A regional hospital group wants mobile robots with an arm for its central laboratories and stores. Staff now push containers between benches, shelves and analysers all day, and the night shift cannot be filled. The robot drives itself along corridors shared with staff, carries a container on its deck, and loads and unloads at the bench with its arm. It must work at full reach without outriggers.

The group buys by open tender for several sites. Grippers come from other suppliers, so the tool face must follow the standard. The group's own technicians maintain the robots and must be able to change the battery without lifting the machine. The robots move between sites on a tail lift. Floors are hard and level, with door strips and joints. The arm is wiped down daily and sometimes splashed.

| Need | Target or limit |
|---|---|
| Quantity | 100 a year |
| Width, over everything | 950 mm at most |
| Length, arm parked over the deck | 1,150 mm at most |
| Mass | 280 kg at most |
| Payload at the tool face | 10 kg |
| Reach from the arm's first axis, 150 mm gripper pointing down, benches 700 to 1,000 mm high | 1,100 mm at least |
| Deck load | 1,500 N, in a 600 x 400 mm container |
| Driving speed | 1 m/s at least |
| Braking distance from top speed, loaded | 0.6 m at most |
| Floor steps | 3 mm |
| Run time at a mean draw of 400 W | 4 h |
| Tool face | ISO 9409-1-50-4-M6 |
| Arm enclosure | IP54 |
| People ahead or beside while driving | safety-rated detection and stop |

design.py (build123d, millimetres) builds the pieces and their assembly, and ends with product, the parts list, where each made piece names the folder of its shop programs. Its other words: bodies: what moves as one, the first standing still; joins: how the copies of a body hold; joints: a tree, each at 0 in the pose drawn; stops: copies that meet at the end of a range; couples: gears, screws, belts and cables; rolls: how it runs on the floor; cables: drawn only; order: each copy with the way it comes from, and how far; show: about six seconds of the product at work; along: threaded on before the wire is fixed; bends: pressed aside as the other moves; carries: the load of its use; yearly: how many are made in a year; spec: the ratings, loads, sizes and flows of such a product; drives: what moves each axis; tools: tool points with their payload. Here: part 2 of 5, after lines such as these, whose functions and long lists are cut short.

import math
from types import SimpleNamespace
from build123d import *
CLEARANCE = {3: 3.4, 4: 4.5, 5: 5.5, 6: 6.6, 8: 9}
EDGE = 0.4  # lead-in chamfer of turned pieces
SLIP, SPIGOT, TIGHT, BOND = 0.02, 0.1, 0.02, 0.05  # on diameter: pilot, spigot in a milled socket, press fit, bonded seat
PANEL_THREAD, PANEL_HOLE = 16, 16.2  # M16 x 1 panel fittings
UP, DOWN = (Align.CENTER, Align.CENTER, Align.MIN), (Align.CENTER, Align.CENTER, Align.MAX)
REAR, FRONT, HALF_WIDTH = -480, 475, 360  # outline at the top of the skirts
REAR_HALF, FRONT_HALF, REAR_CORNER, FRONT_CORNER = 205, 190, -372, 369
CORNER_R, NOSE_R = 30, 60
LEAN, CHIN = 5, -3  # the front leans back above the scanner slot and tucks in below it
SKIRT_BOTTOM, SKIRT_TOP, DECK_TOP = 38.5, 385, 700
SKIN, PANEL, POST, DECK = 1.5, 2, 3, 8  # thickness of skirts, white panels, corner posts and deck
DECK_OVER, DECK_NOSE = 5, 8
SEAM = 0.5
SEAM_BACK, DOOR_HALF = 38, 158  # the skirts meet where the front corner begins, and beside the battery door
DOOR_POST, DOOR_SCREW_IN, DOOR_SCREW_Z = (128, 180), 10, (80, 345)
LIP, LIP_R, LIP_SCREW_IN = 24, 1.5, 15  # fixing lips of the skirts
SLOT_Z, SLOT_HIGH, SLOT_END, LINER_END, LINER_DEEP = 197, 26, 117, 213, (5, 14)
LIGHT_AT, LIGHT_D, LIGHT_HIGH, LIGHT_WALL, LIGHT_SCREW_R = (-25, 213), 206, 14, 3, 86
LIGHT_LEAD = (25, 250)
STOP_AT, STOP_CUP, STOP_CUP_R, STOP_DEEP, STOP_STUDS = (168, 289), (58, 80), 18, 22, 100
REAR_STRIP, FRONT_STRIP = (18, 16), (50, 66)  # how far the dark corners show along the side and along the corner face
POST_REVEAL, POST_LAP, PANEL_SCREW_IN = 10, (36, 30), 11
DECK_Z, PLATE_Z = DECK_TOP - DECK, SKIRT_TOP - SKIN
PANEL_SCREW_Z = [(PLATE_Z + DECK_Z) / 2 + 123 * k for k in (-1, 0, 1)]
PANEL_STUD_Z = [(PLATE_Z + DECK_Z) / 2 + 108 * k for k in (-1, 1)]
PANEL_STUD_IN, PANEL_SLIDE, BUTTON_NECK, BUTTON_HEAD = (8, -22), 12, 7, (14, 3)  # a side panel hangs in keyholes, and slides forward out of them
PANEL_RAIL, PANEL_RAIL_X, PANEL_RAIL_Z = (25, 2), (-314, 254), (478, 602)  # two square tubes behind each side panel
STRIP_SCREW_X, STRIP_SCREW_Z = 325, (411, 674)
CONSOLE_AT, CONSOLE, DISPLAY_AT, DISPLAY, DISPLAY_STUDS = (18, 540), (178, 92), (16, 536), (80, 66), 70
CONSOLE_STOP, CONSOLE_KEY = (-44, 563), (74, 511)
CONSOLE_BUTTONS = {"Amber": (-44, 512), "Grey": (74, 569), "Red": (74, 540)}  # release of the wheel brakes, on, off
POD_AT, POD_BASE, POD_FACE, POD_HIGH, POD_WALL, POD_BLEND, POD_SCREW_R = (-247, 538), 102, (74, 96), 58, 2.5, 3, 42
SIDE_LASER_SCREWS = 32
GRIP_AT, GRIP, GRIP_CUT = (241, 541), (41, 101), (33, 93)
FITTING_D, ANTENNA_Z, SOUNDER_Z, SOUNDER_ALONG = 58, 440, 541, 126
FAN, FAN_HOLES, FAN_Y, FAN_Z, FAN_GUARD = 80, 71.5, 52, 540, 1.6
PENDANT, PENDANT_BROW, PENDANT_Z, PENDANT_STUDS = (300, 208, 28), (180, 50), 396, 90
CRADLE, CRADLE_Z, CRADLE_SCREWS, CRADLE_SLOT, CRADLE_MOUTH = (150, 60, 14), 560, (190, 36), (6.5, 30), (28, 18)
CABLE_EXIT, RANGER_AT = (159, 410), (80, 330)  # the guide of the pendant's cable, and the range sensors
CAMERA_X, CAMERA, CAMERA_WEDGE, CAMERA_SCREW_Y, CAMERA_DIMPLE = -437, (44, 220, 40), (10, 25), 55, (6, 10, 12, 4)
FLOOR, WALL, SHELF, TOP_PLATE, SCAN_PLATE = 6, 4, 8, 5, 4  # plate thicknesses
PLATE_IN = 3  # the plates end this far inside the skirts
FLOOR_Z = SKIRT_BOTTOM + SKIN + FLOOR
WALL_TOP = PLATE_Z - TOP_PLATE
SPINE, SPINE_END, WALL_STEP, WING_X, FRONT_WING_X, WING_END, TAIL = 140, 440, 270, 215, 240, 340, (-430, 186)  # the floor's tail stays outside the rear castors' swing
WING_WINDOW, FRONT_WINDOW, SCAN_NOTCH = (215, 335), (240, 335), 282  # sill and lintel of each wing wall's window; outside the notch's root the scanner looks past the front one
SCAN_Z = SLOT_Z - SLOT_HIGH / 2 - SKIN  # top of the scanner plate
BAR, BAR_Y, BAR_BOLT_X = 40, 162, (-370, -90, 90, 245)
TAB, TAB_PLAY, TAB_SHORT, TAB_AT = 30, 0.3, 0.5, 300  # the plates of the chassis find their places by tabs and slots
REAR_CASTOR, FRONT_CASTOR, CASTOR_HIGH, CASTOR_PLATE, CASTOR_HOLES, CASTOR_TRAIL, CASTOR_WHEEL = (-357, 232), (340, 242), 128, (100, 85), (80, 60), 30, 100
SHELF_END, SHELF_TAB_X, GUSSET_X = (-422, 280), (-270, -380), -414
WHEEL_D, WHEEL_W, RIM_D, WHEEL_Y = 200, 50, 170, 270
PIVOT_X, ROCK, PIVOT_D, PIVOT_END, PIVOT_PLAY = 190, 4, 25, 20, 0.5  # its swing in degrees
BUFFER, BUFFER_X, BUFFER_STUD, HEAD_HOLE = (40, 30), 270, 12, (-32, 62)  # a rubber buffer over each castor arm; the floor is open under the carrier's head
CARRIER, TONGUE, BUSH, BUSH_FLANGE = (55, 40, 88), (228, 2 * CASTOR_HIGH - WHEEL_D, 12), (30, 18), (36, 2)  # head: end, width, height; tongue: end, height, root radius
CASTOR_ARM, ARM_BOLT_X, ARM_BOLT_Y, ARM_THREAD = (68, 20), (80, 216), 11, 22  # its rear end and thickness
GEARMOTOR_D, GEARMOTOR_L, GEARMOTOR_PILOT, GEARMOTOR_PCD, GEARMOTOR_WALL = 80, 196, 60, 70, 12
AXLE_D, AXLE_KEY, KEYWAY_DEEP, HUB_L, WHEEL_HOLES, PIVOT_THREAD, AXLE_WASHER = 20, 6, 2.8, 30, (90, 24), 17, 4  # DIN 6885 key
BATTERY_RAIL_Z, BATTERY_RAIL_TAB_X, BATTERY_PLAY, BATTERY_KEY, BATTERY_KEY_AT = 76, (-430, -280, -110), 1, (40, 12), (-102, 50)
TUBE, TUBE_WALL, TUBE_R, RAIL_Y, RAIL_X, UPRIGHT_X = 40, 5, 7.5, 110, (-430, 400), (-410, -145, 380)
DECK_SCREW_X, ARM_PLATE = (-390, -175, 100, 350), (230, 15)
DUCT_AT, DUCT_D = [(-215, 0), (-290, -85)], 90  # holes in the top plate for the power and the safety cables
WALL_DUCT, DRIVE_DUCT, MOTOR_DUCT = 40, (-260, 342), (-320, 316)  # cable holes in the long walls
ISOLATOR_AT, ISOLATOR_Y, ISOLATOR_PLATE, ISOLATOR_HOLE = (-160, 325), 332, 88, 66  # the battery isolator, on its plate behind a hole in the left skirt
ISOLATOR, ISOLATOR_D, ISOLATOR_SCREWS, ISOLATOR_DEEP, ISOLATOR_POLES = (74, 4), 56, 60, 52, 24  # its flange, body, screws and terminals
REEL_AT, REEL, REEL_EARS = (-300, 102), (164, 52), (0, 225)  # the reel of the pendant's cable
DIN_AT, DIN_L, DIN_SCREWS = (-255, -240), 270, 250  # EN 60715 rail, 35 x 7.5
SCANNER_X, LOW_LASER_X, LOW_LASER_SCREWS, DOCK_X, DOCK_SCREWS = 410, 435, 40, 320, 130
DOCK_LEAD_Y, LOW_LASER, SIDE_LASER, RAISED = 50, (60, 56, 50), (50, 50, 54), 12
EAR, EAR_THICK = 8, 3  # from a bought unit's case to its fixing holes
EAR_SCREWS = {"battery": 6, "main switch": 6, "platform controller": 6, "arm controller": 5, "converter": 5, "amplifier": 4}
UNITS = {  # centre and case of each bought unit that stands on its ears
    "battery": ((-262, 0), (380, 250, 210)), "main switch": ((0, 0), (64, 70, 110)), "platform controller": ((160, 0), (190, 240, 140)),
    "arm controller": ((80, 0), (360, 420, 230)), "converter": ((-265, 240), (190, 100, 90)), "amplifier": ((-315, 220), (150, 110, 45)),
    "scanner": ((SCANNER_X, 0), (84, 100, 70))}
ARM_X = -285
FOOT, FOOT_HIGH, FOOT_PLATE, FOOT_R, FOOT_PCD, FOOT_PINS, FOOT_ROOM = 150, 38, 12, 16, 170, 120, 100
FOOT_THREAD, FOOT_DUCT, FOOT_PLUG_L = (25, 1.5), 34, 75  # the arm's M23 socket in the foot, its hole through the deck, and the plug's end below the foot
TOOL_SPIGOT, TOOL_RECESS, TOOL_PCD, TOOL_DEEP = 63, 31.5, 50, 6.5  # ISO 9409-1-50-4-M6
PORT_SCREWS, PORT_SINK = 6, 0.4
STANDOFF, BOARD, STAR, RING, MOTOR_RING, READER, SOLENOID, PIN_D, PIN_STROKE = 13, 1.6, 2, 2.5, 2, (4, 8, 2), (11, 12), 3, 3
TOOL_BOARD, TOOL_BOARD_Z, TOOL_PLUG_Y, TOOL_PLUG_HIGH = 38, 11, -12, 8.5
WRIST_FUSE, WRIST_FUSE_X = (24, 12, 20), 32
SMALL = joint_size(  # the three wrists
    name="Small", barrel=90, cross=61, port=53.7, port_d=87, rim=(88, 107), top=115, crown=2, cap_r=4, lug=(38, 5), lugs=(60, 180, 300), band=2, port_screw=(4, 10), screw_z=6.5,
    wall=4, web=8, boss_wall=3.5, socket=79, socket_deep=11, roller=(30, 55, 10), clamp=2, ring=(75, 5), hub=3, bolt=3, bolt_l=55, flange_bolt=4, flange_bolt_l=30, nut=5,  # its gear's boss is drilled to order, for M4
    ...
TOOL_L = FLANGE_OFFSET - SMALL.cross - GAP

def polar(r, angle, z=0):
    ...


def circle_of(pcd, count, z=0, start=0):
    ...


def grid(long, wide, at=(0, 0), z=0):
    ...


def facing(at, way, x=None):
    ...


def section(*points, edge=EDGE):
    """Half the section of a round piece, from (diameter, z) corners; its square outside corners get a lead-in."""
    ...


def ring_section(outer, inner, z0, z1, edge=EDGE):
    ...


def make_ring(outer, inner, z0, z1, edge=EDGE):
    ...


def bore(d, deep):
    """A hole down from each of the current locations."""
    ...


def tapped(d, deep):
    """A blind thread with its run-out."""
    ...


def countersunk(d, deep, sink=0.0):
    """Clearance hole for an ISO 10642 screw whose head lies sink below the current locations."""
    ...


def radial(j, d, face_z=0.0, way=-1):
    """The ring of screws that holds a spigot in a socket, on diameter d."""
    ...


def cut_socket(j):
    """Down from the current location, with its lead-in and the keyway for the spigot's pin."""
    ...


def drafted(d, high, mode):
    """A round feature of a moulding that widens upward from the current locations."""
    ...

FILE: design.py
def tool_flange_section():
    """Z = 0 is the tool face, and the wrist lies above it."""
    j, floor = SMALL, TOOL_L - SMALL.socket_deep
    return section((0, TOOL_DEEP), (TOOL_RECESS, TOOL_DEEP), (TOOL_RECESS, 0), (TOOL_SPIGOT - SLIP, 0), (TOOL_SPIGOT - SLIP, TOOL_DEEP), (j.port_d - 14, TOOL_DEEP), (j.port_d, TOOL_DEEP + 4), (j.port_d, TOOL_L),
                   (j.socket, TOOL_L), (j.socket, floor), (TOOL_BOARD + 1, floor), (TOOL_BOARD + 1, TOOL_BOARD_Z), (TOOL_BOARD - 3, TOOL_BOARD_Z), (TOOL_BOARD - 3, TOOL_DEEP + 2), (0, TOOL_DEEP + 2))


TOOL_SOCKET = facing((0, -SMALL.port_d / 2, TOOL_L - SMALL.socket_deep - 5), (0, -1, 0), (0, 0, 1))


def make_tool_flange():
    with BuildPart() as flange:
        revolve(tool_flange_section(), Axis.Z)
        with Locations(*[facing(at, (0, 0, -1)) for at in circle_of(TOOL_PCD, 4, 0, 45)]):
            tapped(6, 9)
        with Locations(facing((TOOL_PCD / 2, 0, 0), (0, 0, -1))):
            bore(6, 8)  # 6 H7 pin hole
        with Locations((0, 0, TOOL_L)):
            cut_socket(SMALL)
        with Locations(*radial(SMALL, SMALL.port_d, TOOL_L)):
            countersunk(4, (SMALL.port_d - SMALL.socket) / 2 + 1, PORT_SINK)
        with Locations(TOOL_SOCKET):
            bore(8, 8)
            bore(7, SMALL.port_d / 2 - 12)
    return flange.part


def make_tool_board():
    return make_ring(TOOL_BOARD, 0, 0, BOARD, 0)


def make_wrist_fuse():
    with BuildPart() as holder:
        Box(*WRIST_FUSE, align=DOWN)
        fillet(holder.edges().filter_by(Axis.Z), 2)
    return holder.part


def make_tool_socket():
    with BuildPart() as socket:
        revolve(section((0, -6), (8, -6), (8, 0), (10, 0), (10, 3), (6.5, 3), (6.5, 1), (0, 1)), Axis.Z)
    return socket.part


# ================================================================ body: outline and wall planes (the side toward -Y; the other is its mirror image)
def leaning(z, lean=LEAN):
    """How far the front stands ahead of its place at the top of the skirts."""
    return (SKIRT_TOP - min(z, DECK_TOP)) * math.tan(math.radians(lean)) if lean == LEAN else leaning(SLOT_Z + SLOT_HIGH / 2) + (SLOT_Z - SLOT_HIGH / 2 - z) * math.tan(math.radians(lean))


def corners(z, lean=LEAN):
    ahead = leaning(z, lean)
    return [Vector(REAR, 0, z), Vector(REAR, -REAR_HALF, z), Vector(REAR_CORNER, -HALF_WIDTH, z), Vector(FRONT_CORNER + ahead, -HALF_WIDTH, z), Vector(FRONT + ahead, -FRONT_HALF, z), Vector(FRONT + ahead, 0, z)]


def wall_plane(k, lean=LEAN):
    """Outer face from corner k to the next: X along it, Y up it, Z outward, and the origin on corner k at the top of the skirts."""
    a, b = corners(SKIRT_TOP, lean)[k:k + 2]
    return Plane(a, x_dir=b - a, z_dir=(b - a).cross(corners(SKIRT_TOP + 100, lean)[k + 1] - b))


REAR_WALL, REAR_BEVEL, SIDE_WALL, FRONT_BEVEL, FRONT_WALL = (wall_plane(k) for k in range(5))


def on_wall(wall, corner, along, z):
    """The point of a wall at height z, so far along it from one of the outline's corners."""
    return corners(z)[corner] + wall.x_dir * along


def flat(wall, point):
    at = wall.to_local_coords(point)
    return at.X, at.Y


def side_point(x, z):
    return Vector(x, -HALF_WIDTH, z)


def rear_point(y, z):
    return Vector(REAR, y, z)


def front_point(y, z):
    return Vector(FRONT + leaning(z), y, z)


def inset(points, by):
    """A path, moved to its left."""
    normals = [Vector(0, 0, 1).cross(b - a).normalized() for a, b in zip(points, points[1:])]
    return [p + (m + n) * (by / (1 + m.dot(n))) for p, m, n in zip(points, normals[:1] + normals, normals + normals[-1:])]


def rounded_path(points, radii):
    """Lines and arcs through the points, rounded at each inner corner."""
    edges, last = [], points[0]
    for a, b, c, r in zip(points, points[1:], points[2:], radii):
        u, v = (b - a).normalized(), (c - b).normalized()
        reach = r * math.tan(math.radians(u.get_angle(v)) / 2)
        edges += [Edge.make_line(last, b - u * reach), Edge.make_tangent_arc(b - u * reach, u, b + v * reach)]
        last = b + v * reach
    return edges + [Edge.make_line(last, points[-1])]


def wall_strip(points, radii, deep, thick, lean=0.0):
    """Section of a sheet that follows the outline, so deep under the outer face, square to its leaning bends."""
    plane = Plane((0, 0, points[0].Z), x_dir=polar_xz(lean), z_dir=polar_xz(lean + 90))
    path = [Vector(*flat(plane, p)) for p in points]
    outer, inner = inset(path, deep), inset(path, deep + thick)
    with BuildSketch(plane) as strip:
        with BuildLine():
            add(rounded_path(outer, [r - deep for r in radii]) + rounded_path(inner, [r - deep - thick for r in radii]))
            Line(outer[0], inner[0])
            Line(outer[-1], inner[-1])
        make_face()
    return strip.sketch


def polar_xz(angle):
    return math.cos(math.radians(angle)), 0, math.sin(math.radians(angle))


def keep(z0, z1):
    with Locations((0, 0, z0)):
        Box(2000, 2000, z1 - z0, align=UP, mode=Mode.INTERSECT)


def plan(z, deep, nose=0):
    """The body's outline at height z, so far inside the outer face."""
    half = corners(z)
    half = inset([Vector(p.X + nose * (k > 2), p.Y) for k, p in enumerate(half)], deep)
    with BuildSketch() as outline:
        with BuildLine():
            add(rounded_path(half, [r - deep for r in (CORNER_R, CORNER_R, NOSE_R, CORNER_R)]))
            mirror(about=Plane.XZ)
        make_face()
    return outline.sketch


# ================================================================ skirts
SLOT_EDGES = (SLOT_Z - SLOT_HIGH / 2, SLOT_Z + SLOT_HIGH / 2)
SIDE_LIP, NOSE_LIP, CHEEK_LIP = (-210, 210), (-140, 140), (80, 130)  # where the lips run along the walls


def lip_screws(a, b, outward, z):
    """One screw in a short lip, a pair in a longer one, and two pairs in the longest."""
    long, along, inward = (b - a).length, (b - a).normalized(), Vector(-outward.X, -outward.Y).normalized()
    spots = [p for step in [LIP_SCREW_IN, 100][:round(long / 200)] for p in (a + along * step, b - along * step)] or [(a + b) / 2]
    return [Vector(p.X, p.Y, z) + inward * LIP_SCREW_IN for p in spots]


def mirrored(v, side):
    """From the side toward -Y to the given one."""
    return Vector(v.X, -side * v.Y, v.Z)


def lips(z):
    """The fixing lips at one height: the ends of each on the outer face, and that face's normal."""
    lean = LEAN if z == SKIRT_TOP else CHIN
    nose, cheek = FRONT + leaning(z, lean), wall_plane(3, lean)
    a, b = (corners(z, lean)[3] + cheek.x_dir * along for along in CHEEK_LIP)
    side = [(side_point(SIDE_LIP[0], z), side_point(SIDE_LIP[1], z), SIDE_WALL.z_dir)]
    front = [(Vector(nose, NOSE_LIP[0], z), Vector(nose, NOSE_LIP[1], z), Vector(polar_xz(lean)))]
    cheeks = [tuple(mirrored(v, hand) for v in (a, b, cheek.z_dir)) for hand in (-1, 1)]
    return {"side": side * (z != SLOT_EDGES[0]), "front": front * (z != SLOT_EDGES[0]) + cheeks * (z != SKIRT_BOTTOM)}


def skirt_screws(z):
    spots = [p for a, b, out in lips(z)["front"] + lips(z)["side"] for p in lip_screws(a, b, out, z)]
    return spots + [mirrored(p, 1) for a, b, out in lips(z)["side"] for p in lip_screws(a, b, out, z)]


def bend_lips(which, z):
    """Folds a skirt's lips inward, each between two relief cuts."""
    up, r = -1 if z == SKIRT_BOTTOM else 1, SKIN + LIP_R
    for a, b, out in lips(z)[which]:
        edge = Vector(0, 0, up) - out * out.Z * up
        edge, wide = edge.normalized(), (b - a).length
        root = Plane((a + b) / 2 + edge * ((out.Z - up) * r / edge.Z), x_dir=-out, z_dir=edge.cross(out))
        turn = math.radians(edge.get_angle(Vector(-out.X, -out.Y)))
        across, ahead = Vector(-math.cos(turn), math.sin(turn)), Vector(math.sin(turn), math.cos(turn))
        outer, inner = Vector(r, 0) + across * r, Vector(r, 0) + across * LIP_R
        with Locations(root):
            Box(4 * r, 4 * r, wide + 2 * SKIN, align=(Align.CENTER, Align.MIN, Align.CENTER), mode=Mode.SUBTRACT)
            with Locations((0, 0, (wide + SKIN) / 2), (0, 0, -(wide + SKIN) / 2)):
                Box(4 * r, 2 * SKIN, SKIN, mode=Mode.SUBTRACT)
        with BuildSketch(root) as profile:
            with BuildLine():
                TangentArc((0, 0), outer, tangent=(0, 1))
                Polyline(outer, outer + ahead * (LIP - r), inner + ahead * (LIP - r), inner)
                TangentArc((SKIN, 0), inner, tangent=(0, 1))
                Line((0, 0), (SKIN, 0))
            make_face()
        extrude(profile.sketch, wide / 2, both=True)
        with Locations(*lip_screws(a, b, out, z)):
            Cylinder(CLEARANCE[4] / 2, 4 * SKIN, mode=Mode.SUBTRACT)


def through(wall, points, d):
    with Locations(*[facing(p, wall.z_dir) for p in points]):
        Cylinder(d / 2, 14, mode=Mode.SUBTRACT)


def side_ring(at, r, count, start=90):
    return [side_point(at[0] + u, at[1] + v) for u, v, _ in circle_of(2 * r, count, 0, start)]


STOP_STUD_AT = side_ring(STOP_AT, STOP_STUDS / 2, 2)


def tail_screws(side, over):
    """The battery door (over = -1) and the end of a side skirt (over = 1) are screwed to the same post."""
    return [rear_point(side * (DOOR_HALF + over * DOOR_SCREW_IN), z) for z in DOOR_SCREW_Z]


def make_side_skirt(left=False):
    edge = corners(SKIRT_BOTTOM)
    seam = [(FRONT_CORNER + leaning(z, lean) - SEAM_BACK - SEAM, z) for z, lean in ((SKIRT_BOTTOM, CHIN), (SLOT_EDGES[0], CHIN), (SLOT_EDGES[1], LEAN), (SKIRT_TOP, LEAN))]
    with BuildPart() as skirt:
        extrude(wall_strip([rear_point(-DOOR_HALF - SEAM, SKIRT_BOTTOM), edge[1], edge[2], side_point(FRONT, SKIRT_BOTTOM)], (CORNER_R, CORNER_R), 0, SKIN), SKIRT_TOP - SKIRT_BOTTOM, dir=(0, 0, 1))
        with BuildSketch(Plane.XZ):
            Polygon(*seam[::-1], (FRONT, SKIRT_BOTTOM), (FRONT, SKIRT_TOP), align=None)
            with Locations((FRONT, SLOT_Z)):
                SlotOverall(2 * (FRONT - SLOT_END), SLOT_HIGH)  # the scanner looks through it
            with Locations(STOP_AT):
                RectangleRounded(*STOP_CUP, STOP_CUP_R)
        extrude(amount=HALF_WIDTH + 1, mode=Mode.SUBTRACT)
        for z in (SKIRT_BOTTOM, SKIRT_TOP):
            bend_lips("side", z)
        through(REAR_WALL, tail_screws(-1, 1), CLEARANCE[4])
        through(SIDE_WALL, STOP_STUD_AT, 4)  # pressed-in studs
        through(SIDE_WALL, side_ring(LIGHT_AT, LIGHT_SCREW_R, 3), CLEARANCE[3])
        through(SIDE_WALL, [side_point(*LIGHT_LEAD)], 10)
        if left:
            through(SIDE_WALL, [side_point(*ISOLATOR_AT)], ISOLATOR_HOLE)
            mirror(about=Plane.XZ, mode=Mode.REPLACE)
    return skirt.part


def make_slot_liner():
    """Backs the end of the scanner slot, and deepens toward the front. Z = 0 lies on the skirt's inner face, X = 0 at the slot's end."""
    long = LINER_END - SLOT_END
    with BuildPart() as liner:
        for wall, mode in ((2.5, Mode.ADD), (0, Mode.SUBTRACT)):
            with BuildSketch() as outline:
                with Locations((long, 0)):
                    SlotOverall(2 * (long + wall), SLOT_HIGH + 2 * wall)
            with BuildSketch(Plane.XZ) as wedge:
                Polygon((-5, 0), (-5, -LINER_DEEP[0] - wall), (long, -LINER_DEEP[1] - wall), (long, 0), align=None)
            add(extrude(outline.sketch, -20, mode=Mode.PRIVATE) & extrude(wedge.sketch, SLOT_HIGH, both=True, mode=Mode.PRIVATE), mode=mode)
    return liner.part


def make_battery_door():
    with BuildPart() as door:
        with Locations((REAR, 0, SKIRT_BOTTOM)):
            Box(SKIN, 2 * DOOR_HALF, SKIRT_TOP - SKIRT_BOTTOM, align=(Align.MIN, Align.CENTER, Align.MIN))
        through(REAR_WALL, tail_screws(-1, -1) + tail_screws(1, -1), CLEARANCE[4])
        through(REAR_WALL, [rear_point(s * RANGER_AT[0], RANGER_AT[1]) for s in (-1, 1)], PANEL_HOLE)
    return door.part


def nose_strip(z, lean):
    edge = corners(z, lean)
    half = [edge[3] - Vector(SEAM_BACK, 0), *edge[3:5]]
    return wall_strip(half + [Vector(p.X, -p.Y, z) for p in half[::-1]], (NOSE_R, CORNER_R, CORNER_R, NOSE_R), 0, SKIN, lean)


def make_upper_nose_skirt():
    with BuildPart() as skirt:
        extrude(nose_strip(SKIRT_TOP, LEAN), 300, both=True)
        keep(SLOT_EDGES[1], SKIRT_TOP)
        bend_lips("front", SKIRT_TOP)
    return skirt.part


def make_lower_nose_skirt():
    with BuildPart() as skirt:
        extrude(nose_strip(SKIRT_BOTTOM, CHIN), 300, both=True)
        keep(SKIRT_BOTTOM, SLOT_EDGES[0])
        for z in (SKIRT_BOTTOM, SLOT_EDGES[0]):
            bend_lips("front", z)
        with BuildSketch(Plane(Vector(FRONT + leaning(FLOOR_Z + 40, CHIN), 0, FLOOR_Z + 40), x_dir=(0, 1, 0), z_dir=polar_xz(CHIN))):
            SlotOverall(160, 20)  # window of the low laser
        extrude(amount=5, both=True, mode=Mode.SUBTRACT)
    return skirt.part


def make_side_light():
    with BuildPart() as cover:
        revolve(section((0, LIGHT_HIGH), (LIGHT_D - 18, LIGHT_HIGH), (LIGHT_D - 5, LIGHT_HIGH - 4), (LIGHT_D - 0.15, LIGHT_HIGH - 9), (LIGHT_D, 0), (LIGHT_D - 2 * LIGHT_WALL, 0),
                        (LIGHT_D - 2 * LIGHT_WALL - 0.4, 4), (LIGHT_D - 10, LIGHT_HIGH - 6), (LIGHT_D - 20, LIGHT_HIGH - LIGHT_WALL), (0, LIGHT_HIGH - LIGHT_WALL), edge=0), Axis.Z)
        with Locations(*circle_of(2 * LIGHT_SCREW_R, 3, 0, 90)):
            drafted(7, LIGHT_HIGH - 1, Mode.ADD)
            Cone(1.25, 1.1, 10, align=UP, mode=Mode.SUBTRACT)
    return cover.part


def make_light_ring():
    return make_ring(150, 100, 0, 4, 0)


def make_stop_cup():
    """Lies behind the skirt; the side stop button stands on its floor."""
    with BuildPart() as cup:
        with BuildSketch(Plane.XY.offset(-SKIN)):
            RectangleRounded(STOP_CUP[0] + 10, STOP_STUDS + 16, 12)
        extrude(amount=-3)
        with BuildSketch(Plane.XY.offset(-SKIN)):
            RectangleRounded(STOP_CUP[0] + 6, STOP_CUP[1] + 6, STOP_CUP_R + 3)
        extrude(amount=SKIN - STOP_DEEP - 3)
        with BuildSketch():
            RectangleRounded(*STOP_CUP, STOP_CUP_R)
        extrude(amount=-STOP_DEEP, mode=Mode.SUBTRACT)
        fillet(cup.edges().filter_by_position(Axis.Z, -STOP_DEEP - 0.1, -STOP_DEEP + 0.1), 8)
        bore(PANEL_HOLE + 0.2, 2 * STOP_DEEP)
        with Locations(*circle_of(STOP_STUDS, 2, 0, 90)):
            bore(4.8, 10)
    return cup.part


# ================================================================ cabinet
PANEL_Z = (SKIRT_TOP + SEAM, DECK_Z - SEAM)
REAR_BEVEL_SPAN = ((1, POST_REVEAL), (2, -REAR_STRIP[1]))  # each white panel runs between two places, given as corner and distance along its wall
FRONT_BEVEL_SPAN = ((3, FRONT_STRIP[1]), (4, -POST_REVEAL))
SIDE_SPAN = ((2, REAR_STRIP[0]), (3, -FRONT_STRIP[0]))
ANTENNA_AT = (on_wall(REAR_BEVEL, 1, 0, ANTENNA_Z) + on_wall(REAR_BEVEL, 2, 0, ANTENNA_Z)) / 2
SOUNDER_AT = on_wall(FRONT_BEVEL, 3, SOUNDER_ALONG, SOUNDER_Z)
SIDE_STUD_AT = [on_wall(SIDE_WALL, k, along + more, z) for (k, along), more in zip(SIDE_SPAN, PANEL_STUD_IN) for z in PANEL_STUD_Z]


def strip_screws(side):
    """On the outside of a corner strip, Z outward. One stands over the other, so the upper one is on the leaning bend."""
    reach, places = NOSE_R * math.tan(math.radians(SIDE_WALL.z_dir.get_angle(FRONT_BEVEL.z_dir)) / 2), []
    for z in STRIP_SCREW_Z:
        turn = math.asin(max(0, (STRIP_SCREW_X - corners(z)[3].X) * math.cos(math.radians(LEAN)) + reach) / NOSE_R)
        out = SIDE_WALL.z_dir * math.cos(turn) + Vector(polar_xz(LEAN)) * math.sin(turn)
        places.append(facing(mirrored(side_point(STRIP_SCREW_X, z) - SIDE_WALL.z_dir * NOSE_R * (1 - math.cos(turn)), side), mirrored(out, side)))
    return places


def keyholes(studs):
    with BuildSketch(SIDE_WALL) as outline:
        with Locations(*[flat(SIDE_WALL, p + SIDE_WALL.x_dir * PANEL_SLIDE / 2) for p in studs]):
            SlotCenterToCenter(PANEL_SLIDE, BUTTON_NECK + 1)
            with Locations((PANEL_SLIDE / 2, 0)):
                Circle(BUTTON_HEAD[0] / 2 + 1)
    extrude(outline.sketch, -10, mode=Mode.SUBTRACT)


def bevel_screws(wall, span):
    return [on_wall(wall, k, along + way * PANEL_SCREW_IN, z) for (k, along), way in zip(span, (1, -1)) for z in PANEL_SCREW_Z]


def end_screws(point, half, sides=(-1, 1)):
    return [point(s * (half - POST_REVEAL - PANEL_SCREW_IN), z) for s in sides for z in PANEL_SCREW_Z]


def make_rear_post():
    """Dark corner of the cabinet frame, the same on both sides when turned over."""
    edge = corners(PLATE_Z)
    with BuildPart() as post:
        extrude(wall_strip([rear_point(POST_REVEAL + 24 - REAR_HALF, PLATE_Z), edge[1], edge[2], side_point(REAR_CORNER + REAR_STRIP[0] + POST_LAP[0], PLATE_Z)], (CORNER_R, CORNER_R), PANEL, POST),
                DECK_Z - PLATE_Z, dir=(0, 0, 1))
        with BuildSketch(REAR_BEVEL):
            with Locations(flat(REAR_BEVEL, Vector(ANTENNA_AT.X, ANTENNA_AT.Y, PANEL_SCREW_Z[1]))):
                RectangleRounded(100, 250, 15)
        extrude(amount=-10, mode=Mode.SUBTRACT)
        through(REAR_BEVEL, bevel_screws(REAR_BEVEL, REAR_BEVEL_SPAN), 3)
        through(REAR_WALL, end_screws(rear_point, REAR_HALF, [-1]), 3)
        keyholes(SIDE_STUD_AT[:2])
    return post.part


def make_front_post(left=False, drilled=True):
    edge = corners(SKIRT_TOP)
    with BuildPart() as post:
        extrude(wall_strip([on_wall(SIDE_WALL, 3, -FRONT_STRIP[0] - POST_LAP[1], SKIRT_TOP), edge[3], edge[4], front_point(POST_REVEAL + 24 - FRONT_HALF, SKIRT_TOP)], (NOSE_R, CORNER_R), PANEL, POST, LEAN), 400, both=True)
        keep(PLATE_Z, DECK_Z - 0.4)
        with BuildSketch(FRONT_BEVEL):
            with Locations(flat(FRONT_BEVEL, SOUNDER_AT)):
                RectangleRounded(56, 220, 15)
            with Locations((sum(CHEEK_LIP) / 2 + 8, -2)):
                Rectangle(CHEEK_LIP[1] - CHEEK_LIP[0] + 28, 7)  # lets the nose skirt's lip in
        extrude(amount=-10, mode=Mode.SUBTRACT)
        through(FRONT_BEVEL, bevel_screws(FRONT_BEVEL, FRONT_BEVEL_SPAN), 3)
        through(FRONT_WALL, end_screws(front_point, FRONT_HALF, [-1]), 3)
        keyholes(SIDE_STUD_AT[2:])
        if drilled:
            with Locations(*strip_screws(-1)):
                bore(5, 10)
        if left:
            mirror(about=Plane.XZ, mode=Mode.REPLACE)
    return post.part


def make_corner_strip(left=False, drilled=True):
    """Covers the front post, and locks the side panel: with its two screws out, the panel slides forward by its grip and lifts off."""
    ends = on_wall(SIDE_WALL, 3, SEAM - FRONT_STRIP[0], SKIRT_TOP), on_wall(FRONT_BEVEL, 3, FRONT_STRIP[1] - SEAM, SKIRT_TOP)
    with BuildPart() as strip:
        extrude(wall_strip([ends[0], corners(SKIRT_TOP)[3], ends[1]], (NOSE_R,), 0, PANEL, LEAN), 400, both=True)
        keep(*PANEL_Z)
        if drilled:
            with Locations(*strip_screws(-1)):
                bore(CLEARANCE[5], 10)
        if left:
            mirror(about=Plane.XZ, mode=Mode.REPLACE)
    return strip.part


def panel_button_section():
    neck, top = POST + 0.2, POST + BUTTON_HEAD[1]
    return section((0, 0), (BUTTON_NECK, 0), (BUTTON_NECK, neck), (BUTTON_HEAD[0] - 3, neck), (BUTTON_HEAD[0], neck + 0.8), (BUTTON_HEAD[0], top), (0, top), edge=0.2)


def make_panel_button():
    """Screwed onto a side panel's stud for good, with a pin spanner; its bevelled head draws the panel to the post."""
    with BuildPart() as button:
        revolve(panel_button_section(), Axis.Z)
        with Locations((0, 0, POST + BUTTON_HEAD[1])):
            bore(4, POST + BUTTON_HEAD[1])
            with PolarLocations(BUTTON_HEAD[0] / 2 - 2, 2):
                bore(2, BUTTON_HEAD[1])
    return button.part


def panel_outline(wall, span):
    (a, start), (b, end) = span
    Polygon(*[flat(wall, on_wall(wall, k, along, z)) for k, along, z in ((a, start, PANEL_Z[0]), (b, end, PANEL_Z[0]), (b, end, PANEL_Z[1]), (a, start, PANEL_Z[1]))], align=None)


def holes(wall, points, d):
    with Locations(*[flat(wall, p) for p in points]):
        Circle(d / 2, mode=Mode.SUBTRACT)


def make_bevel_panel(wall, span, fitting):
    with BuildPart() as panel:
        with BuildSketch():
            panel_outline(wall, span)
            holes(wall, bevel_screws(wall, span), CLEARANCE[3])
            holes(wall, [fitting], PANEL_HOLE)
        extrude(amount=-PANEL)
    return panel.part


def make_rear_corner_panel():
    return make_bevel_panel(REAR_BEVEL, REAR_BEVEL_SPAN, ANTENNA_AT)


def make_front_corner_panel():
    return make_bevel_panel(FRONT_BEVEL, FRONT_BEVEL_SPAN, SOUNDER_AT)


CONSOLE_FITTINGS = [side_point(*at) for at in (CONSOLE_STOP, CONSOLE_KEY, *CONSOLE_BUTTONS.values())]
DISPLAY_STUD_AT = side_ring(DISPLAY_AT, DISPLAY_STUDS / 2, 2, 0)
POD_SCREW_AT = side_ring(POD_AT, POD_SCREW_R, 3)
SIDE_LASER_SCREW_AT = side_ring(POD_AT, SIDE_LASER_SCREWS / 2, 2, 0)


def console_holes():
    holes(SIDE_WALL, CONSOLE_FITTINGS, PANEL_HOLE)
    holes(SIDE_WALL, DISPLAY_STUD_AT, CLEARANCE[4])
    with Locations(flat(SIDE_WALL, side_point(*DISPLAY_AT))):
        RectangleRounded(DISPLAY[0] - 24, DISPLAY[1] - 8, 2, mode=Mode.SUBTRACT)


def make_side_panel(console=False):
    with BuildPart() as panel:
        with BuildSketch():
            panel_outline(SIDE_WALL, SIDE_SPAN)
            holes(SIDE_WALL, SIDE_STUD_AT, 4)  # pressed-in studs
            holes(SIDE_WALL, POD_SCREW_AT, CLEARANCE[3])
            holes(SIDE_WALL, SIDE_LASER_SCREW_AT, CLEARANCE[4])
            holes(SIDE_WALL, [side_point(*POD_AT)], 16)
            with Locations(flat(SIDE_WALL, side_point(*GRIP_AT))):
                RectangleRounded(*GRIP_CUT, 10, mode=Mode.SUBTRACT)
            if console:
                console_holes()
        extrude(amount=-PANEL)
    return panel.part


def make_panel_rail():
    """Bonded to the back of a side panel, over and under its console and laser; they carry a blow on the stop button out to the posts."""
    side, wall = PANEL_RAIL
    with BuildPart() as rail:
        with BuildSketch(Plane.YZ):
            Rectangle(side, side)
            Rectangle(side - 2 * wall, side - 2 * wall, mode=Mode.SUBTRACT)
        extrude(amount=PANEL_RAIL_X[1] - PANEL_RAIL_X[0])
    return rail.part


def make_console_plate():
    with BuildPart() as plate:
        with BuildSketch():
            with Locations(flat(SIDE_WALL, side_point(*CONSOLE_AT))):
                RectangleRounded(*CONSOLE, 6)
            console_holes()
        extrude(amount=PANEL)
    return plate.part


CRADLE_SCREW_AT = [rear_point(y, z) for y, z, _ in grid(*CRADLE_SCREWS, (0, CRADLE_Z))]
FAN_AT = [front_point(s * FAN_Y, FAN_Z) for s in (-1, 1)]
FAN_SCREW_AT = [at + FRONT_WALL.x_dir * u + FRONT_WALL.y_dir * v for at in FAN_AT for u, v, _ in grid(FAN_HOLES, FAN_HOLES)]


def make_rear_panel():
    with BuildPart() as panel:
        with BuildSketch():
            panel_outline(REAR_WALL, ((0, POST_REVEAL - REAR_HALF), (1, -POST_REVEAL)))
            holes(REAR_WALL, end_screws(rear_point, REAR_HALF), CLEARANCE[3])
            holes(REAR_WALL, CRADLE_SCREW_AT, CLEARANCE[4])
            holes(REAR_WALL, [rear_point(*CABLE_EXIT)], PANEL_HOLE)
            with Locations(flat(REAR_WALL, rear_point(0, 475))):
                with GridLocations(84, 12, 3, 6):
                    SlotOverall(70, 5, mode=Mode.SUBTRACT)  # air outlet
        extrude(amount=-PANEL)
    return panel.part


def make_front_panel():
    with BuildPart() as panel:
        with BuildSketch():
            panel_outline(FRONT_WALL, ((4, POST_REVEAL), (5, FRONT_HALF - POST_REVEAL)))
            holes(FRONT_WALL, end_screws(front_point, FRONT_HALF), CLEARANCE[3])
            holes(FRONT_WALL, FAN_SCREW_AT, CLEARANCE[4])
            with Locations(*[flat(FRONT_WALL, at) for at in FAN_AT]):
                with GridLocations(0, 9, 1, 7):
                    SlotOverall(58, 5, mode=Mode.SUBTRACT)  # air inlet
        extrude(amount=-PANEL)
    return panel.part


DECK_SCREW_AT = [(x, s * RAIL_Y, DECK_TOP) for x in DECK_SCREW_X for s in (-1, 1)]
CAMERA_SCREW_AT = [(CAMERA_X, s * CAMERA_SCREW_Y) for s in (-1, 1)]


def arm_holes(pcd, count, start=0):
    return [(ARM_X + x, y) for x, y, _ in circle_of(pcd, count, 0, start)]


def make_deck():
    with BuildPart() as deck:
        with BuildSketch():
            add(plan(DECK_Z, -DECK_OVER, DECK_NOSE))
            for points, d in ((arm_holes(FOOT_PCD, 4, 45), CLEARANCE[8]), (arm_holes(FOOT_PINS, 2), 8), ([(ARM_X, 0)], FOOT_DUCT), (CAMERA_SCREW_AT, CLEARANCE[5]), ([(CAMERA_X, 0)], 12)):
                with Locations(*points):
                    Circle(d / 2, mode=Mode.SUBTRACT)
        extrude(amount=DECK)
        with Locations(*[(x, y, DECK) for x, y, _ in DECK_SCREW_AT]):
            countersunk(5, DECK, 0.1)
    return deck.part


def make_laser_pod():
    """Hood of a side laser, which scans an upright plane through the slit behind its face."""
    with BuildPart() as pod:
        for wall, mode in ((0, Mode.ADD), (POD_WALL, Mode.SUBTRACT)):
            with BuildSketch():
                Ellipse(POD_BASE / 2 - wall, POD_BASE / 2 - wall - 1)
            with BuildSketch(Plane.XY.offset(POD_HIGH - wall)):
                Ellipse(POD_FACE[0] / 2 - wall + 0.01, POD_FACE[1] / 2 - wall)
            loft(mode=mode, ruled=True)
        fillet(pod.edges().group_by(Axis.Z)[-1], POD_BLEND)
        with Locations(*circle_of(2 * POD_SCREW_R, 3, 0, 90)):
            Cylinder(6, 12, align=UP)
            Cylinder(1.15, 10, align=UP, mode=Mode.SUBTRACT)
        with Locations((0, 24, POD_HIGH - 16)):
            Box(2 * POD_BASE, POD_BASE, 10, align=(Align.CENTER, Align.MAX, Align.MIN), mode=Mode.SUBTRACT)
        with BuildSketch(Plane.XY.offset(POD_HIGH - 8)):
            Polygon((22, -60), (60, -60), (60, 0), (38, -12), (22, -24), align=None)
        extrude(amount=10, mode=Mode.SUBTRACT)  # notch in the face
    return pod.part

def make_pendant_cradle():
    """A hat section; two V mouths lead the pendant's studs into its slots."""
    wide, high, deep = CRADLE
    ear = CRADLE_SCREWS[0] / 2 + 10
    path = [Vector(-ear, 0), Vector(-wide / 2, 0), Vector(-wide / 2, deep - SKIN), Vector(wide / 2, deep - SKIN), Vector(wide / 2, 0), Vector(ear, 0)]
    other = inset(path, SKIN)
    with BuildPart() as cradle:
        with BuildSketch(Plane.XZ):
            with BuildLine():
                add(rounded_path(path, (LIP_R + SKIN, LIP_R, LIP_R, LIP_R + SKIN)) + rounded_path(other, (LIP_R, LIP_R + SKIN, LIP_R + SKIN, LIP_R)))
                Line(path[0], other[0])
                Line(path[-1], other[-1])
            make_face()
        extrude(amount=high / 2, both=True)
        with BuildSketch():
            with Locations(*grid(*CRADLE_SCREWS)):
                Circle(CLEARANCE[4] / 2)
            with Locations(*[(s * PENDANT_STUDS / 2, high / 2) for s in (-1, 1)]):
                SlotCenterToCenter(2 * CRADLE_SLOT[1], CRADLE_SLOT[0], rotation=90)
                Polygon((CRADLE_MOUTH[0] / 2, 0), (-CRADLE_MOUTH[0] / 2, 0), (-CRADLE_SLOT[0] / 2, -CRADLE_MOUTH[1]), (CRADLE_SLOT[0] / 2, -CRADLE_MOUTH[1]), align=None)
        extrude(amount=deep, mode=Mode.SUBTRACT)
    return cradle.part


def make_camera_bracket():
    (wide, long, _), (x, z, across, deep) = CAMERA, CAMERA_DIMPLE
    with BuildPart() as bracket:
        with BuildSketch(Plane.XZ):
            Polygon((-wide / 2, 0), (wide / 2, 0), (wide / 2, CAMERA_WEDGE[1]), (-wide / 2, CAMERA_WEDGE[0]), align=None)
        extrude(amount=long / 2 - 2, both=True)
        with Locations(*[facing((x, s * (long / 2 - 2), z), (0, s, 0)) for s in (-1, 1)]):
            bore(across, deep)  # a round recess in each end
        with Locations(*[(0, y, 30) for _, y in CAMERA_SCREW_AT]):
            bore(CLEARANCE[5] + 0.3, 30)
        with Locations((0, 0, 30)):
            bore(12, 30)
        with Locations(*[(0, s * y) for s in (-1, 1) for y in (28, 84)]):
            Box(wide - 8, 36, CAMERA_WEDGE[0] - 2, align=UP, mode=Mode.SUBTRACT)
    return bracket.part


# ================================================================ chassis and cabinet frame
def ears(unit):
    """The four fixing holes of a bought unit."""
    at, (long, wide, _) = UNITS[unit]
    return [p[:2] for p in grid(long + 2 * EAR, wide - 3 * EAR, at)]


def cut_holes(*sets):
    for points, d in sets:
        with Locations(*[tuple(p)[:2] for p in points]):
            Circle(d / 2, mode=Mode.SUBTRACT)


def tabs(points, into, turn=0):
    """On an edge of the plate that is being drawn; they end just short of the far face of the plate that takes them."""
    with Locations(*points):
        Rectangle(TAB, 2 * (into - TAB_SHORT), rotation=turn)


def slots(points, thick, turn=0):
    with Locations(*[tuple(p)[:2] for p in points]):
        Rectangle(TAB + TAB_PLAY, thick + TAB_PLAY, rotation=turn, mode=Mode.SUBTRACT)


def both_sides(*points):
    return [(x, s * y) for x, y in points for s in (-1, 1)]


PIVOT_AT = (PIVOT_X, WHEEL_D / 2)
CHEEK_Y, PIVOT_Y = (FRONT_CASTOR[1] + s * (CARRIER[1] / 2 + BUSH_FLANGE[1] + PIVOT_PLAY) for s in (-1, 1))  # the rocker lies between them
CHEEK_TAB_X, HOOK_TAB_X = PIVOT_X + TAB / 3, EAR + 2 + TAB / 2
BAR_BOLT_AT = [(x, s * BAR_Y) for x in BAR_BOLT_X for s in (-1, 1)]
DIN_SCREW_AT = [(DIN_AT[0] + s * DIN_SCREWS / 2, DIN_AT[1]) for s in (-1, 1)]
REEL_SCREW_AT = [(REEL_AT[0] + x, REEL_AT[1] + y) for x, y, _ in (polar(REEL[0] / 2 + EAR, a) for a in REEL_EARS)]
LOW_LASER_SCREW_AT = [(LOW_LASER_X, s * LOW_LASER_SCREWS / 2) for s in (-1, 1)]
DOCK_SCREW_AT, DOCK_LEAD_AT = ([(DOCK_X, s * y) for s in (-1, 1)] for y in (DOCK_SCREWS / 2, DOCK_LEAD_Y))
BATTERY_SCREW_AT, BATTERY_HOOK_AT = ears("battery")[:2], ears("battery")[2:]
WALL_DUCT_AT = [DRIVE_DUCT, MOTOR_DUCT, LIGHT_LEAD, STOP_AT, ISOLATOR_AT]
SPINE_REAR = REAR + SKIN + FLOOR


def make_floor():
    nose, side = FRONT + leaning(FLOOR_Z - FLOOR, CHIN) - PLATE_IN - 0.5, HALF_WIDTH - PLATE_IN
    half = [(REAR + PLATE_IN, -TAIL[1]), (TAIL[0], -TAIL[1]), (TAIL[0], -SPINE - 8), (-WING_X - 10, -SPINE - 8), (-WING_X - 10, -side), (FRONT_WING_X + 10, -side), (FRONT_WING_X + 10, -SPINE - 8), (nose, -SPINE - 8)]
    with BuildPart() as floor:
        with BuildSketch() as outline:
            Polygon(*half, *[(x, -y) for x, y in half[::-1]], align=None)
            fillet(outline.vertices(), 5)
            with Locations(*[(0, s * HALF_WIDTH) for s in (-1, 1)]):
                RectangleRounded(WHEEL_D - 8, 2 * (HALF_WIDTH - WHEEL_Y + 5), 5, mode=Mode.SUBTRACT)
            with Locations(*both_sides((sum(HEAD_HOLE) / 2, WHEEL_Y))):
                RectangleRounded(HEAD_HOLE[1] - HEAD_HOLE[0], 2 * (WHEEL_Y - CHEEK_Y + 2), 5, mode=Mode.SUBTRACT)
            cut_holes((skirt_screws(SKIRT_BOTTOM), 4), (BATTERY_SCREW_AT + ears("main switch") + ears("platform controller"), 6),
                      (LOW_LASER_SCREW_AT, CLEARANCE[4]), (DOCK_SCREW_AT, 5), (DOCK_LEAD_AT, 16))
            slots(grid(2 * TAB_AT, 2 * SPINE - WALL), WALL)
            slots(both_sides((-WING_X - WALL / 2, TAB_AT), (FRONT_WING_X + WALL / 2, TAB_AT)), WALL, 90)
            slots(both_sides((CHEEK_TAB_X, CHEEK_Y - SHELF / 2)), SHELF)
            slots([(x + HOOK_TAB_X, y) for x, y in BATTERY_HOOK_AT] + [BATTERY_KEY_AT], FLOOR)
        extrude(amount=FLOOR)
    return floor.part


def make_long_wall():
    """Drawn as it is seen from the side: X is the product's, Y its height."""
    with BuildPart() as wall:
        with BuildSketch():
            Polygon((SPINE_REAR, FLOOR_Z), (SPINE_END, FLOOR_Z), (SPINE_END, SCAN_Z - SCAN_PLATE), (WALL_STEP, SCAN_Z - SCAN_PLATE), (WALL_STEP, WALL_TOP), (SPINE_REAR, WALL_TOP), align=None)
            with Locations((0, FLOOR_Z)):
                RectangleRounded(GEARMOTOR_D + 16, 2 * (WHEEL_D / 2 - FLOOR_Z + GEARMOTOR_D / 2 + 18), 30, mode=Mode.SUBTRACT)
            cut_holes((WALL_DUCT_AT, WALL_DUCT), (ears("amplifier"), EAR_SCREWS["amplifier"]), ([PIVOT_AT], PIVOT_END))
            tabs([(s * TAB_AT, FLOOR_Z) for s in (-1, 1)], FLOOR)
            slots([(x, TAB_AT) for x in (GUSSET_X, -WING_X - WALL / 2, FRONT_WING_X + WALL / 2)], WALL, 90)
            slots([(x, CASTOR_HIGH + SHELF / 2) for x in SHELF_TAB_X], SHELF)
            slots([(x, BATTERY_RAIL_Z) for x in BATTERY_RAIL_TAB_X], FLOOR)
        extrude(amount=WALL)
    return wall.part


def wing_outline(window):
    """Drawn as it is seen from the end: X is the distance from the centre line, Y the height."""
    Polygon((SPINE, FLOOR_Z), (WING_END, FLOOR_Z), (WING_END, WALL_TOP), (SPINE + BAR + 6, WALL_TOP), (SPINE + BAR + 6, WALL_TOP - SHELF - 8), (SPINE, WALL_TOP - SHELF - 8), align=None)
    with Locations(((SPINE + WING_END) / 2, sum(window) / 2)):
        RectangleRounded(120, window[1] - window[0], 20, mode=Mode.SUBTRACT)
    tabs([(TAB_AT, FLOOR_Z)], FLOOR)
    tabs([(SPINE, TAB_AT)], WALL, 90)


def make_wing_wall():
    with BuildPart() as wall:
        with BuildSketch():
            wing_outline(WING_WINDOW)
            slots([(REAR_CASTOR[1], CASTOR_HIGH + SHELF / 2)], SHELF)
            slots([(ISOLATOR_Y - WALL / 2, ISOLATOR_AT[1])], WALL, 90)
        extrude(amount=WALL)
    return wall.part


def make_front_wing_wall():
    """The castor arm reaches through its window, whose sill and lintel are the rocker's stops."""
    swing = math.radians(ROCK)
    low, high = (WHEEL_D / 2 + (TONGUE[1] / 2 + up) / math.cos(swing) + way * (FRONT_WING_X + WALL - PIVOT_X) * math.tan(swing) for up, way in ((0, -1), (CASTOR_ARM[1], 1)))
    with BuildPart() as wall:
        with BuildSketch():
            wing_outline(FRONT_WINDOW)
            with Locations((FRONT_CASTOR[1], (low + high) / 2)):
                RectangleRounded(CARRIER[1] + 4, high - low, 1.5, mode=Mode.SUBTRACT)
            with Locations((WING_END, SLOT_Z)):
                RectangleRounded(2 * (WING_END - SCAN_NOTCH), SLOT_HIGH, 5, mode=Mode.SUBTRACT)
        extrude(amount=WALL)
    return wall.part


def make_pivot_cheek():
    """Drawn like the long wall. It takes the rocker's load to the front wing wall, and leans on the scanner plate."""
    back = PIVOT_X - PIVOT_D - 5
    with BuildPart() as cheek:
        with BuildSketch():
            Polygon((back, FLOOR_Z), (FRONT_WING_X - 8, FLOOR_Z), (FRONT_WING_X, FLOOR_Z + 8), (FRONT_WING_X, SCAN_Z), (FRONT_WING_X - 20, SCAN_Z), (back, WHEEL_D / 2 + 20), align=None)
            tabs([(CHEEK_TAB_X, FLOOR_Z)], FLOOR)
            cut_holes(([PIVOT_AT], PIVOT_D))
        extrude(amount=SHELF)
    return cheek.part


def make_isolator_plate():
    """Drawn like the long wall; it stands out forward from the left wing wall."""
    x, z = ISOLATOR_AT
    with BuildPart() as plate:
        with BuildSketch() as outline:
            with Locations((-WING_X, z)):
                Rectangle(WING_X + x + ISOLATOR_PLATE / 2, ISOLATOR_PLATE, align=(Align.MIN, Align.CENTER))
            fillet(outline.vertices().group_by(Axis.X)[-1], 8)
            tabs([(-WING_X, z)], WALL, 90)
            cut_holes(([ISOLATOR_AT], ISOLATOR_D + 1), (grid(ISOLATOR_SCREWS, ISOLATOR_SCREWS, ISOLATOR_AT), 4))
        extrude(amount=WALL)
    return plate.part


def make_shelf_gusset():
    """Drawn like the wing wall."""
    low, high, end = CASTOR_HIGH + SHELF, WALL_TOP - SHELF, SHELF_END[1] - 10
    with BuildPart() as gusset:
        with BuildSketch():
            Polygon((SPINE + 8, low), (end, low), (end, low + 10), (SPINE + BAR - 5, high), (SPINE + 8, high), (SPINE, high - 8), (SPINE, low + 8), align=None)
            tabs([(SPINE, TAB_AT)], WALL, 90)
        extrude(amount=WALL)
    return gusset.part


def make_door_post():
    """Drawn like the wing wall."""
    with BuildPart() as post:
        with BuildSketch():
            with Locations((DOOR_POST[0], FLOOR_Z)):
                Rectangle(DOOR_POST[1] - DOOR_POST[0], WALL_TOP - FLOOR_Z, align=Align.MIN)
            cut_holes(([(p.Y, p.Z) for p in tail_screws(1, -1) + tail_screws(1, 1)], 4))
        extrude(amount=FLOOR)
    return post.part


def make_battery_hook():
    """The battery slides in from the rear until its front ears lie under two of these. X = 0 is the middle of the ear, and Y is up."""
    gap = EAR_THICK + 0.3
    with BuildPart() as hook:
        with BuildSketch():
            Polygon((EAR, 0), (EAR + TAB + 4, 0), (EAR + TAB + 4, 6), (17, 15), (-5, 15), (-5, gap + 2), (-1, gap), (EAR, gap), align=None)
            tabs([(HOOK_TAB_X, 0)], FLOOR)
        extrude(amount=FLOOR)
    return hook.part


def make_battery_rail():
    """Guides the battery from the door to its hooks."""
    (x, _), (long, wide, _) = UNITS["battery"]
    edge, end = wide / 2 + BATTERY_PLAY, x + long / 2
    with BuildPart() as rail:
        with BuildSketch():
            Polygon((SPINE_REAR, DOOR_POST[0] + 1), (SPINE_REAR + 20, edge), (end, edge), (end, SPINE - WALL), (SPINE_REAR, SPINE - WALL), align=None)
            tabs([(at, SPINE - WALL) for at in BATTERY_RAIL_TAB_X], WALL)
        extrude(amount=FLOOR)
    return rail.part


def make_battery_key():
    """Enters a groove in the battery's front; turned round, the battery stops short at it."""
    with BuildPart() as key:
        with BuildSketch():
            Rectangle(*BATTERY_KEY, align=(Align.CENTER, Align.MIN))
            tabs([(0, 0)], FLOOR)
        extrude(amount=FLOOR)
    return key.part


def make_castor_shelf():
    root = -WING_X - WALL
    with BuildPart() as shelf:
        with BuildSketch() as outline:
            with Locations((SHELF_END[0], SPINE)):
                Rectangle(root - SHELF_END[0], SHELF_END[1] - SPINE, align=Align.MIN)
            fillet(outline.vertices().sort_by_distance(SHELF_END)[0], 10)
            chamfer(outline.vertices().sort_by_distance((root, SPINE))[0], 8)
            cut_holes((grid(*CASTOR_HOLES, REAR_CASTOR), 8))
            tabs([(x, SPINE) for x in SHELF_TAB_X], WALL)
            tabs([(root, REAR_CASTOR[1])], WALL, 90)
        extrude(amount=SHELF)
    return shelf.part


def make_top_bar():
    with BuildPart() as bar:
        with BuildSketch():
            with Locations((-SPINE_END + 20, SPINE)):
                Rectangle(WALL_STEP + SPINE_END - 20, BAR, align=Align.MIN)
            cut_holes(([(x, BAR_Y) for x in BAR_BOLT_X], 8))
        extrude(amount=SHELF)
    return bar.part


def make_scanner_plate():
    """The dark floor of the scanner slot. The rockers' buffers bear on its underside."""
    (x, _), (long, wide, _) = UNITS["scanner"]
    with BuildPart() as plate:
        with BuildSketch():
            add(plan(SLOT_Z + SLOT_HIGH / 2, PLATE_IN + 1))
            with Locations((FRONT_WING_X + WALL, 0)):
                Rectangle(2000, 2000, align=(Align.MAX, Align.CENTER), mode=Mode.SUBTRACT)
            with Locations((WALL_STEP + 1, 0)):
                Rectangle(200, 2 * SPINE + 2, align=(Align.MAX, Align.CENTER), mode=Mode.SUBTRACT)
            with Locations((x, 0)):
                RectangleRounded(long + 2, wide + 2, 5, mode=Mode.SUBTRACT)
            cut_holes((ears("scanner") + skirt_screws(SLOT_EDGES[0]), 4))
        extrude(amount=SCAN_PLATE)
    return plate.part


def make_top_plate():
    with BuildPart() as plate:
        with BuildSketch():
            add(plan(SKIRT_TOP, PLATE_IN))
            cut_holes((skirt_screws(SKIRT_TOP), 4), (BAR_BOLT_AT, CLEARANCE[8]), (ears("arm controller") + ears("converter") + DIN_SCREW_AT + REEL_SCREW_AT, 5), (DUCT_AT, DUCT_D))
        extrude(amount=TOP_PLATE)
    return plate.part


def square_tube(long):
    with BuildSketch(Plane.YZ) as profile:
        RectangleRounded(TUBE, TUBE, TUBE_R)
        RectangleRounded(TUBE - 2 * TUBE_WALL, TUBE - 2 * TUBE_WALL, TUBE_R - TUBE_WALL, mode=Mode.SUBTRACT)
    extrude(profile.sketch, long)


def make_upright():
    with BuildPart() as tube:
        square_tube(DECK_Z - TUBE - PLATE_Z)
        with Locations((TUBE / 2, 0, TUBE / 2)):
            bore(5, TUBE_WALL + 1)  # vent for welding
    return tube.part


def make_deck_rail():
    with BuildPart() as tube:
        square_tube(RAIL_X[1] - RAIL_X[0])
        with Locations(*[(x - RAIL_X[0], 0, TUBE / 2) for x in DECK_SCREW_X]):
            bore(5, TUBE_WALL + 1)
    return tube.part


def make_arm_plate():
    with BuildPart() as plate:
        with BuildSketch():
            Rectangle(ARM_PLATE[0], 2 * RAIL_Y - TUBE)
            cut_holes((circle_of(FOOT_PCD, 4, 0, 45), 8), ([(0, 0)], FOOT_DUCT))
        extrude(amount=ARM_PLATE[1])
    return plate.part


# ================================================================ wheel drives. Z is the axle, outward from the gearbox's face; Y is up
CARRIER_Z = (GEARMOTOR_WALL - CARRIER[1], GEARMOTOR_WALL)
GEARMOTOR_Y = FRONT_CASTOR[1] + CARRIER[1] / 2 - GEARMOTOR_WALL
HUB_Z = WHEEL_Y - GEARMOTOR_Y
ARM_BOLT_AT = both_sides(*[(x, ARM_BOLT_Y) for x in ARM_BOLT_X])
PIVOT_SEAT = (PIVOT_D - 0.08, 0, PIVOT_Y - SPINE)


def carrier_threads():
    return [facing((x, s * TONGUE[1] / 2, sum(CARRIER_Z) / 2 + z), (0, s, 0)) for x, z in ARM_BOLT_AT for s in (-1, 1)]


def make_wheel_carrier():
    """The rear half of a rocker, with X forward; it is turned over for the other side."""
    end, thick, high = CARRIER
    with BuildPart() as carrier:
        with BuildSketch(Plane.XY.offset(CARRIER_Z[0])) as outline:
            Circle(high / 2)
            Rectangle(end, high, align=(Align.MIN, Align.CENTER))
            Rectangle(*TONGUE[:2], align=(Align.MIN, Align.CENTER))
            fillet([outline.vertices().sort_by_distance((end, s * TONGUE[1] / 2))[0] for s in (-1, 1)], TONGUE[2])
            cut_holes(([(0, 0)], GEARMOTOR_PILOT), (circle_of(GEARMOTOR_PCD, 4, 0, 45), CLEARANCE[6]), ([(PIVOT_X, 0)], BUSH[0]))
        extrude(amount=thick)
        bore(GEARMOTOR_D + 1, thick)
        with Locations(*carrier_threads()):
            tapped(8, ARM_THREAD)
    return carrier.part


def make_castor_arm():
    """The front half of a rocker, seen from above: X is the product's."""
    half, pad, end = CARRIER[1] / 2, FRONT_CASTOR[0] - CASTOR_PLATE[0] / 2 - 2, FRONT_CASTOR[0] + CASTOR_PLATE[0] / 2 + 2
    edge = [(CASTOR_ARM[0], -half), (FRONT_WING_X + 12, -half), (pad, -CASTOR_PLATE[1] / 2), (end, -CASTOR_PLATE[1] / 2)]
    with BuildPart() as arm:
        with BuildSketch() as outline:
            Polygon(*edge, *[(x, -y) for x, y in edge[::-1]], align=None)
            fillet(outline.vertices(), 6)
            cut_holes((ARM_BOLT_AT, CLEARANCE[8]), (grid(*CASTOR_HOLES, (FRONT_CASTOR[0], 0)) + [(BUFFER_X, 0)], 8))
        extrude(amount=CASTOR_ARM[1])
    return arm.part


def make_rocker_buffer():
    """Stands just under the scanner plate. When the body pitches forward, it leads the load straight into the front castor, long before the rocker meets its stop."""
    with BuildPart() as buffer:
        revolve(section((0, -BUFFER_STUD), (8, -BUFFER_STUD), (8, 0), (BUFFER[0], 0), BUFFER, (0, BUFFER[1]), edge=1), Axis.Z)
    return buffer.part


def pivot_pin_section(stock=0.0):
    """Its thin end is screwed into the long wall; it lies in the cheek, and the rocker slides onto its free end."""
    d, _, long = PIVOT_SEAT
    return section((0, TAB_SHORT - WALL), (PIVOT_END - SLIP, TAB_SHORT - WALL), (PIVOT_END - SLIP, 0), (d + stock, 0), (d + stock, long), (0, long), edge=EDGE + stock / 4)


def make_pivot_pin():
    with BuildPart() as pin:
        revolve(pivot_pin_section(), Axis.Z)
        with Locations(facing((0, 0, TAB_SHORT - WALL), (0, 0, -1)), (0, 0, PIVOT_SEAT[2])):
            tapped(8, PIVOT_THREAD)
    return pin.part


def flanged_bush_section():
    seat = BUSH[0] + 2 * TIGHT
    return section((PIVOT_D, -BUSH[1]), (seat, -BUSH[1]), (seat, 0), (BUSH_FLANGE[0], 0), BUSH_FLANGE, (PIVOT_D, BUSH_FLANGE[1]))


def make_flanged_bush():
    with BuildPart() as bush:
        revolve(flanged_bush_section(), Axis.Z)
    return bush.part


def wheel_section():
    return section((AXLE_D, 0), (RIM_D - 2 * BOND, 0), (RIM_D - 2 * BOND, WHEEL_W), (RIM_D - 16, WHEEL_W), (RIM_D - 40, HUB_L), (AXLE_D, HUB_L), edge=0.8)


def make_wheel():
    with BuildPart() as wheel:
        revolve(wheel_section(), Axis.Z)
        Box(AXLE_D / 2 + KEYWAY_DEEP, AXLE_KEY, HUB_L, align=(Align.MIN, Align.CENTER, Align.MIN), mode=Mode.SUBTRACT)
        with Locations(*circle_of(WHEEL_HOLES[0], 6, HUB_L)):
            bore(WHEEL_HOLES[1], HUB_L)
    return wheel.part


def make_tyre():
    with BuildPart() as tyre:
        revolve(ring_section(WHEEL_D, RIM_D, 0, WHEEL_W, 0), Axis.Z)
        fillet(tyre.edges().filter_by(GeomType.CIRCLE).group_by(SortBy.RADIUS)[-1], 5)
    return tyre.part


def make_gearmotor():
    with BuildPart() as case:
        revolve(section((0, -GEARMOTOR_L), (GEARMOTOR_D - 8, -GEARMOTOR_L), (GEARMOTOR_D - 8, -150), (GEARMOTOR_D, -150), (GEARMOTOR_D, -74), (GEARMOTOR_D - 4, -74), (GEARMOTOR_D - 4, -70), (GEARMOTOR_D, -70),
                        (GEARMOTOR_D, 0), (GEARMOTOR_PILOT - 0.04, 0), (GEARMOTOR_PILOT - 0.04, 3), (25.1, 3), (25.1, -25), (0, -25), edge=0.8), Axis.Z)
        with Locations(facing((0, GEARMOTOR_D / 2 - 6, 30 - GEARMOTOR_L), (0, 1, 0))):
            Cylinder(11, 18, align=UP)  # plug for motor, brake and encoder
        with Locations(*circle_of(GEARMOTOR_PCD, 4, 0, 45)):
            bore(6, 12)
    return case.part


def make_gearmotor_shaft():
    with BuildPart() as shaft:
        revolve(section((0, -24.8), (25, -24.8), (25, HUB_Z), (AXLE_D - SLIP, HUB_Z), (AXLE_D - SLIP, HUB_Z + HUB_L - 0.5), (0, HUB_Z + HUB_L - 0.5)), Axis.Z)
        with Locations((AXLE_D / 2 - 2, 0, HUB_Z + 2)):
            Box(4.5, AXLE_KEY - 0.04, 25, align=(Align.MIN, Align.CENTER, Align.MIN))
        with Locations((0, 0, HUB_Z + HUB_L)):
            bore(8, 19)
    return shaft.part


def make_castor_plate():
    with BuildPart() as plate:
        with BuildSketch():
            RectangleRounded(100, 85, 7.5)
            cut_holes((grid(*CASTOR_HOLES), CLEARANCE[8]))
        extrude(amount=-3)
        revolve(section((0, -3), (46, -3), (59, -7.5), (12, -7.5), (12, -15.7), (18, -15.7), (12, -18.7), (0, -18.7), edge=0), Axis.Z)  # upper race and king pin
    return plate.part


CASTOR_AXLE = facing((-CASTOR_TRAIL, 0, CASTOR_WHEEL / 2 - CASTOR_HIGH), (0, 1, 0))


def make_castor_fork():
    with BuildPart() as fork:
        with BuildSketch(Plane.XZ):
            with Locations((-CASTOR_TRAIL, CASTOR_WHEEL / 2 - CASTOR_HIGH)):
                Circle(13)
            Polygon((-32, -13), (-50.5, -75), (-28, -86), (32, -23), (32, -13), align=None)
        extrude(amount=23, both=True)
        with Locations((0, 0, -15.5)):
            Box(200, 41, 100, align=DOWN, mode=Mode.SUBTRACT)
        revolve(section((0, -13), (64, -13), (59, -8), (0, -8), edge=0), Axis.Z)  # lower race
        bore(12.2, 16)
        with Locations(CASTOR_AXLE):
            Cylinder(5, 46)
    return fork.part


def make_castor_wheel():
    with BuildPart() as wheel:
        revolve(section((10.2, -20.3), (22, -20.3), (22, -7), (70, -7), (76, -16), (90, -16), (CASTOR_WHEEL, -11), (CASTOR_WHEEL, 11), (90, 16), (76, 16), (70, 7), (22, 7), (22, 20.3), (10.2, 20.3)), Axis.Z)
    return wheel.part
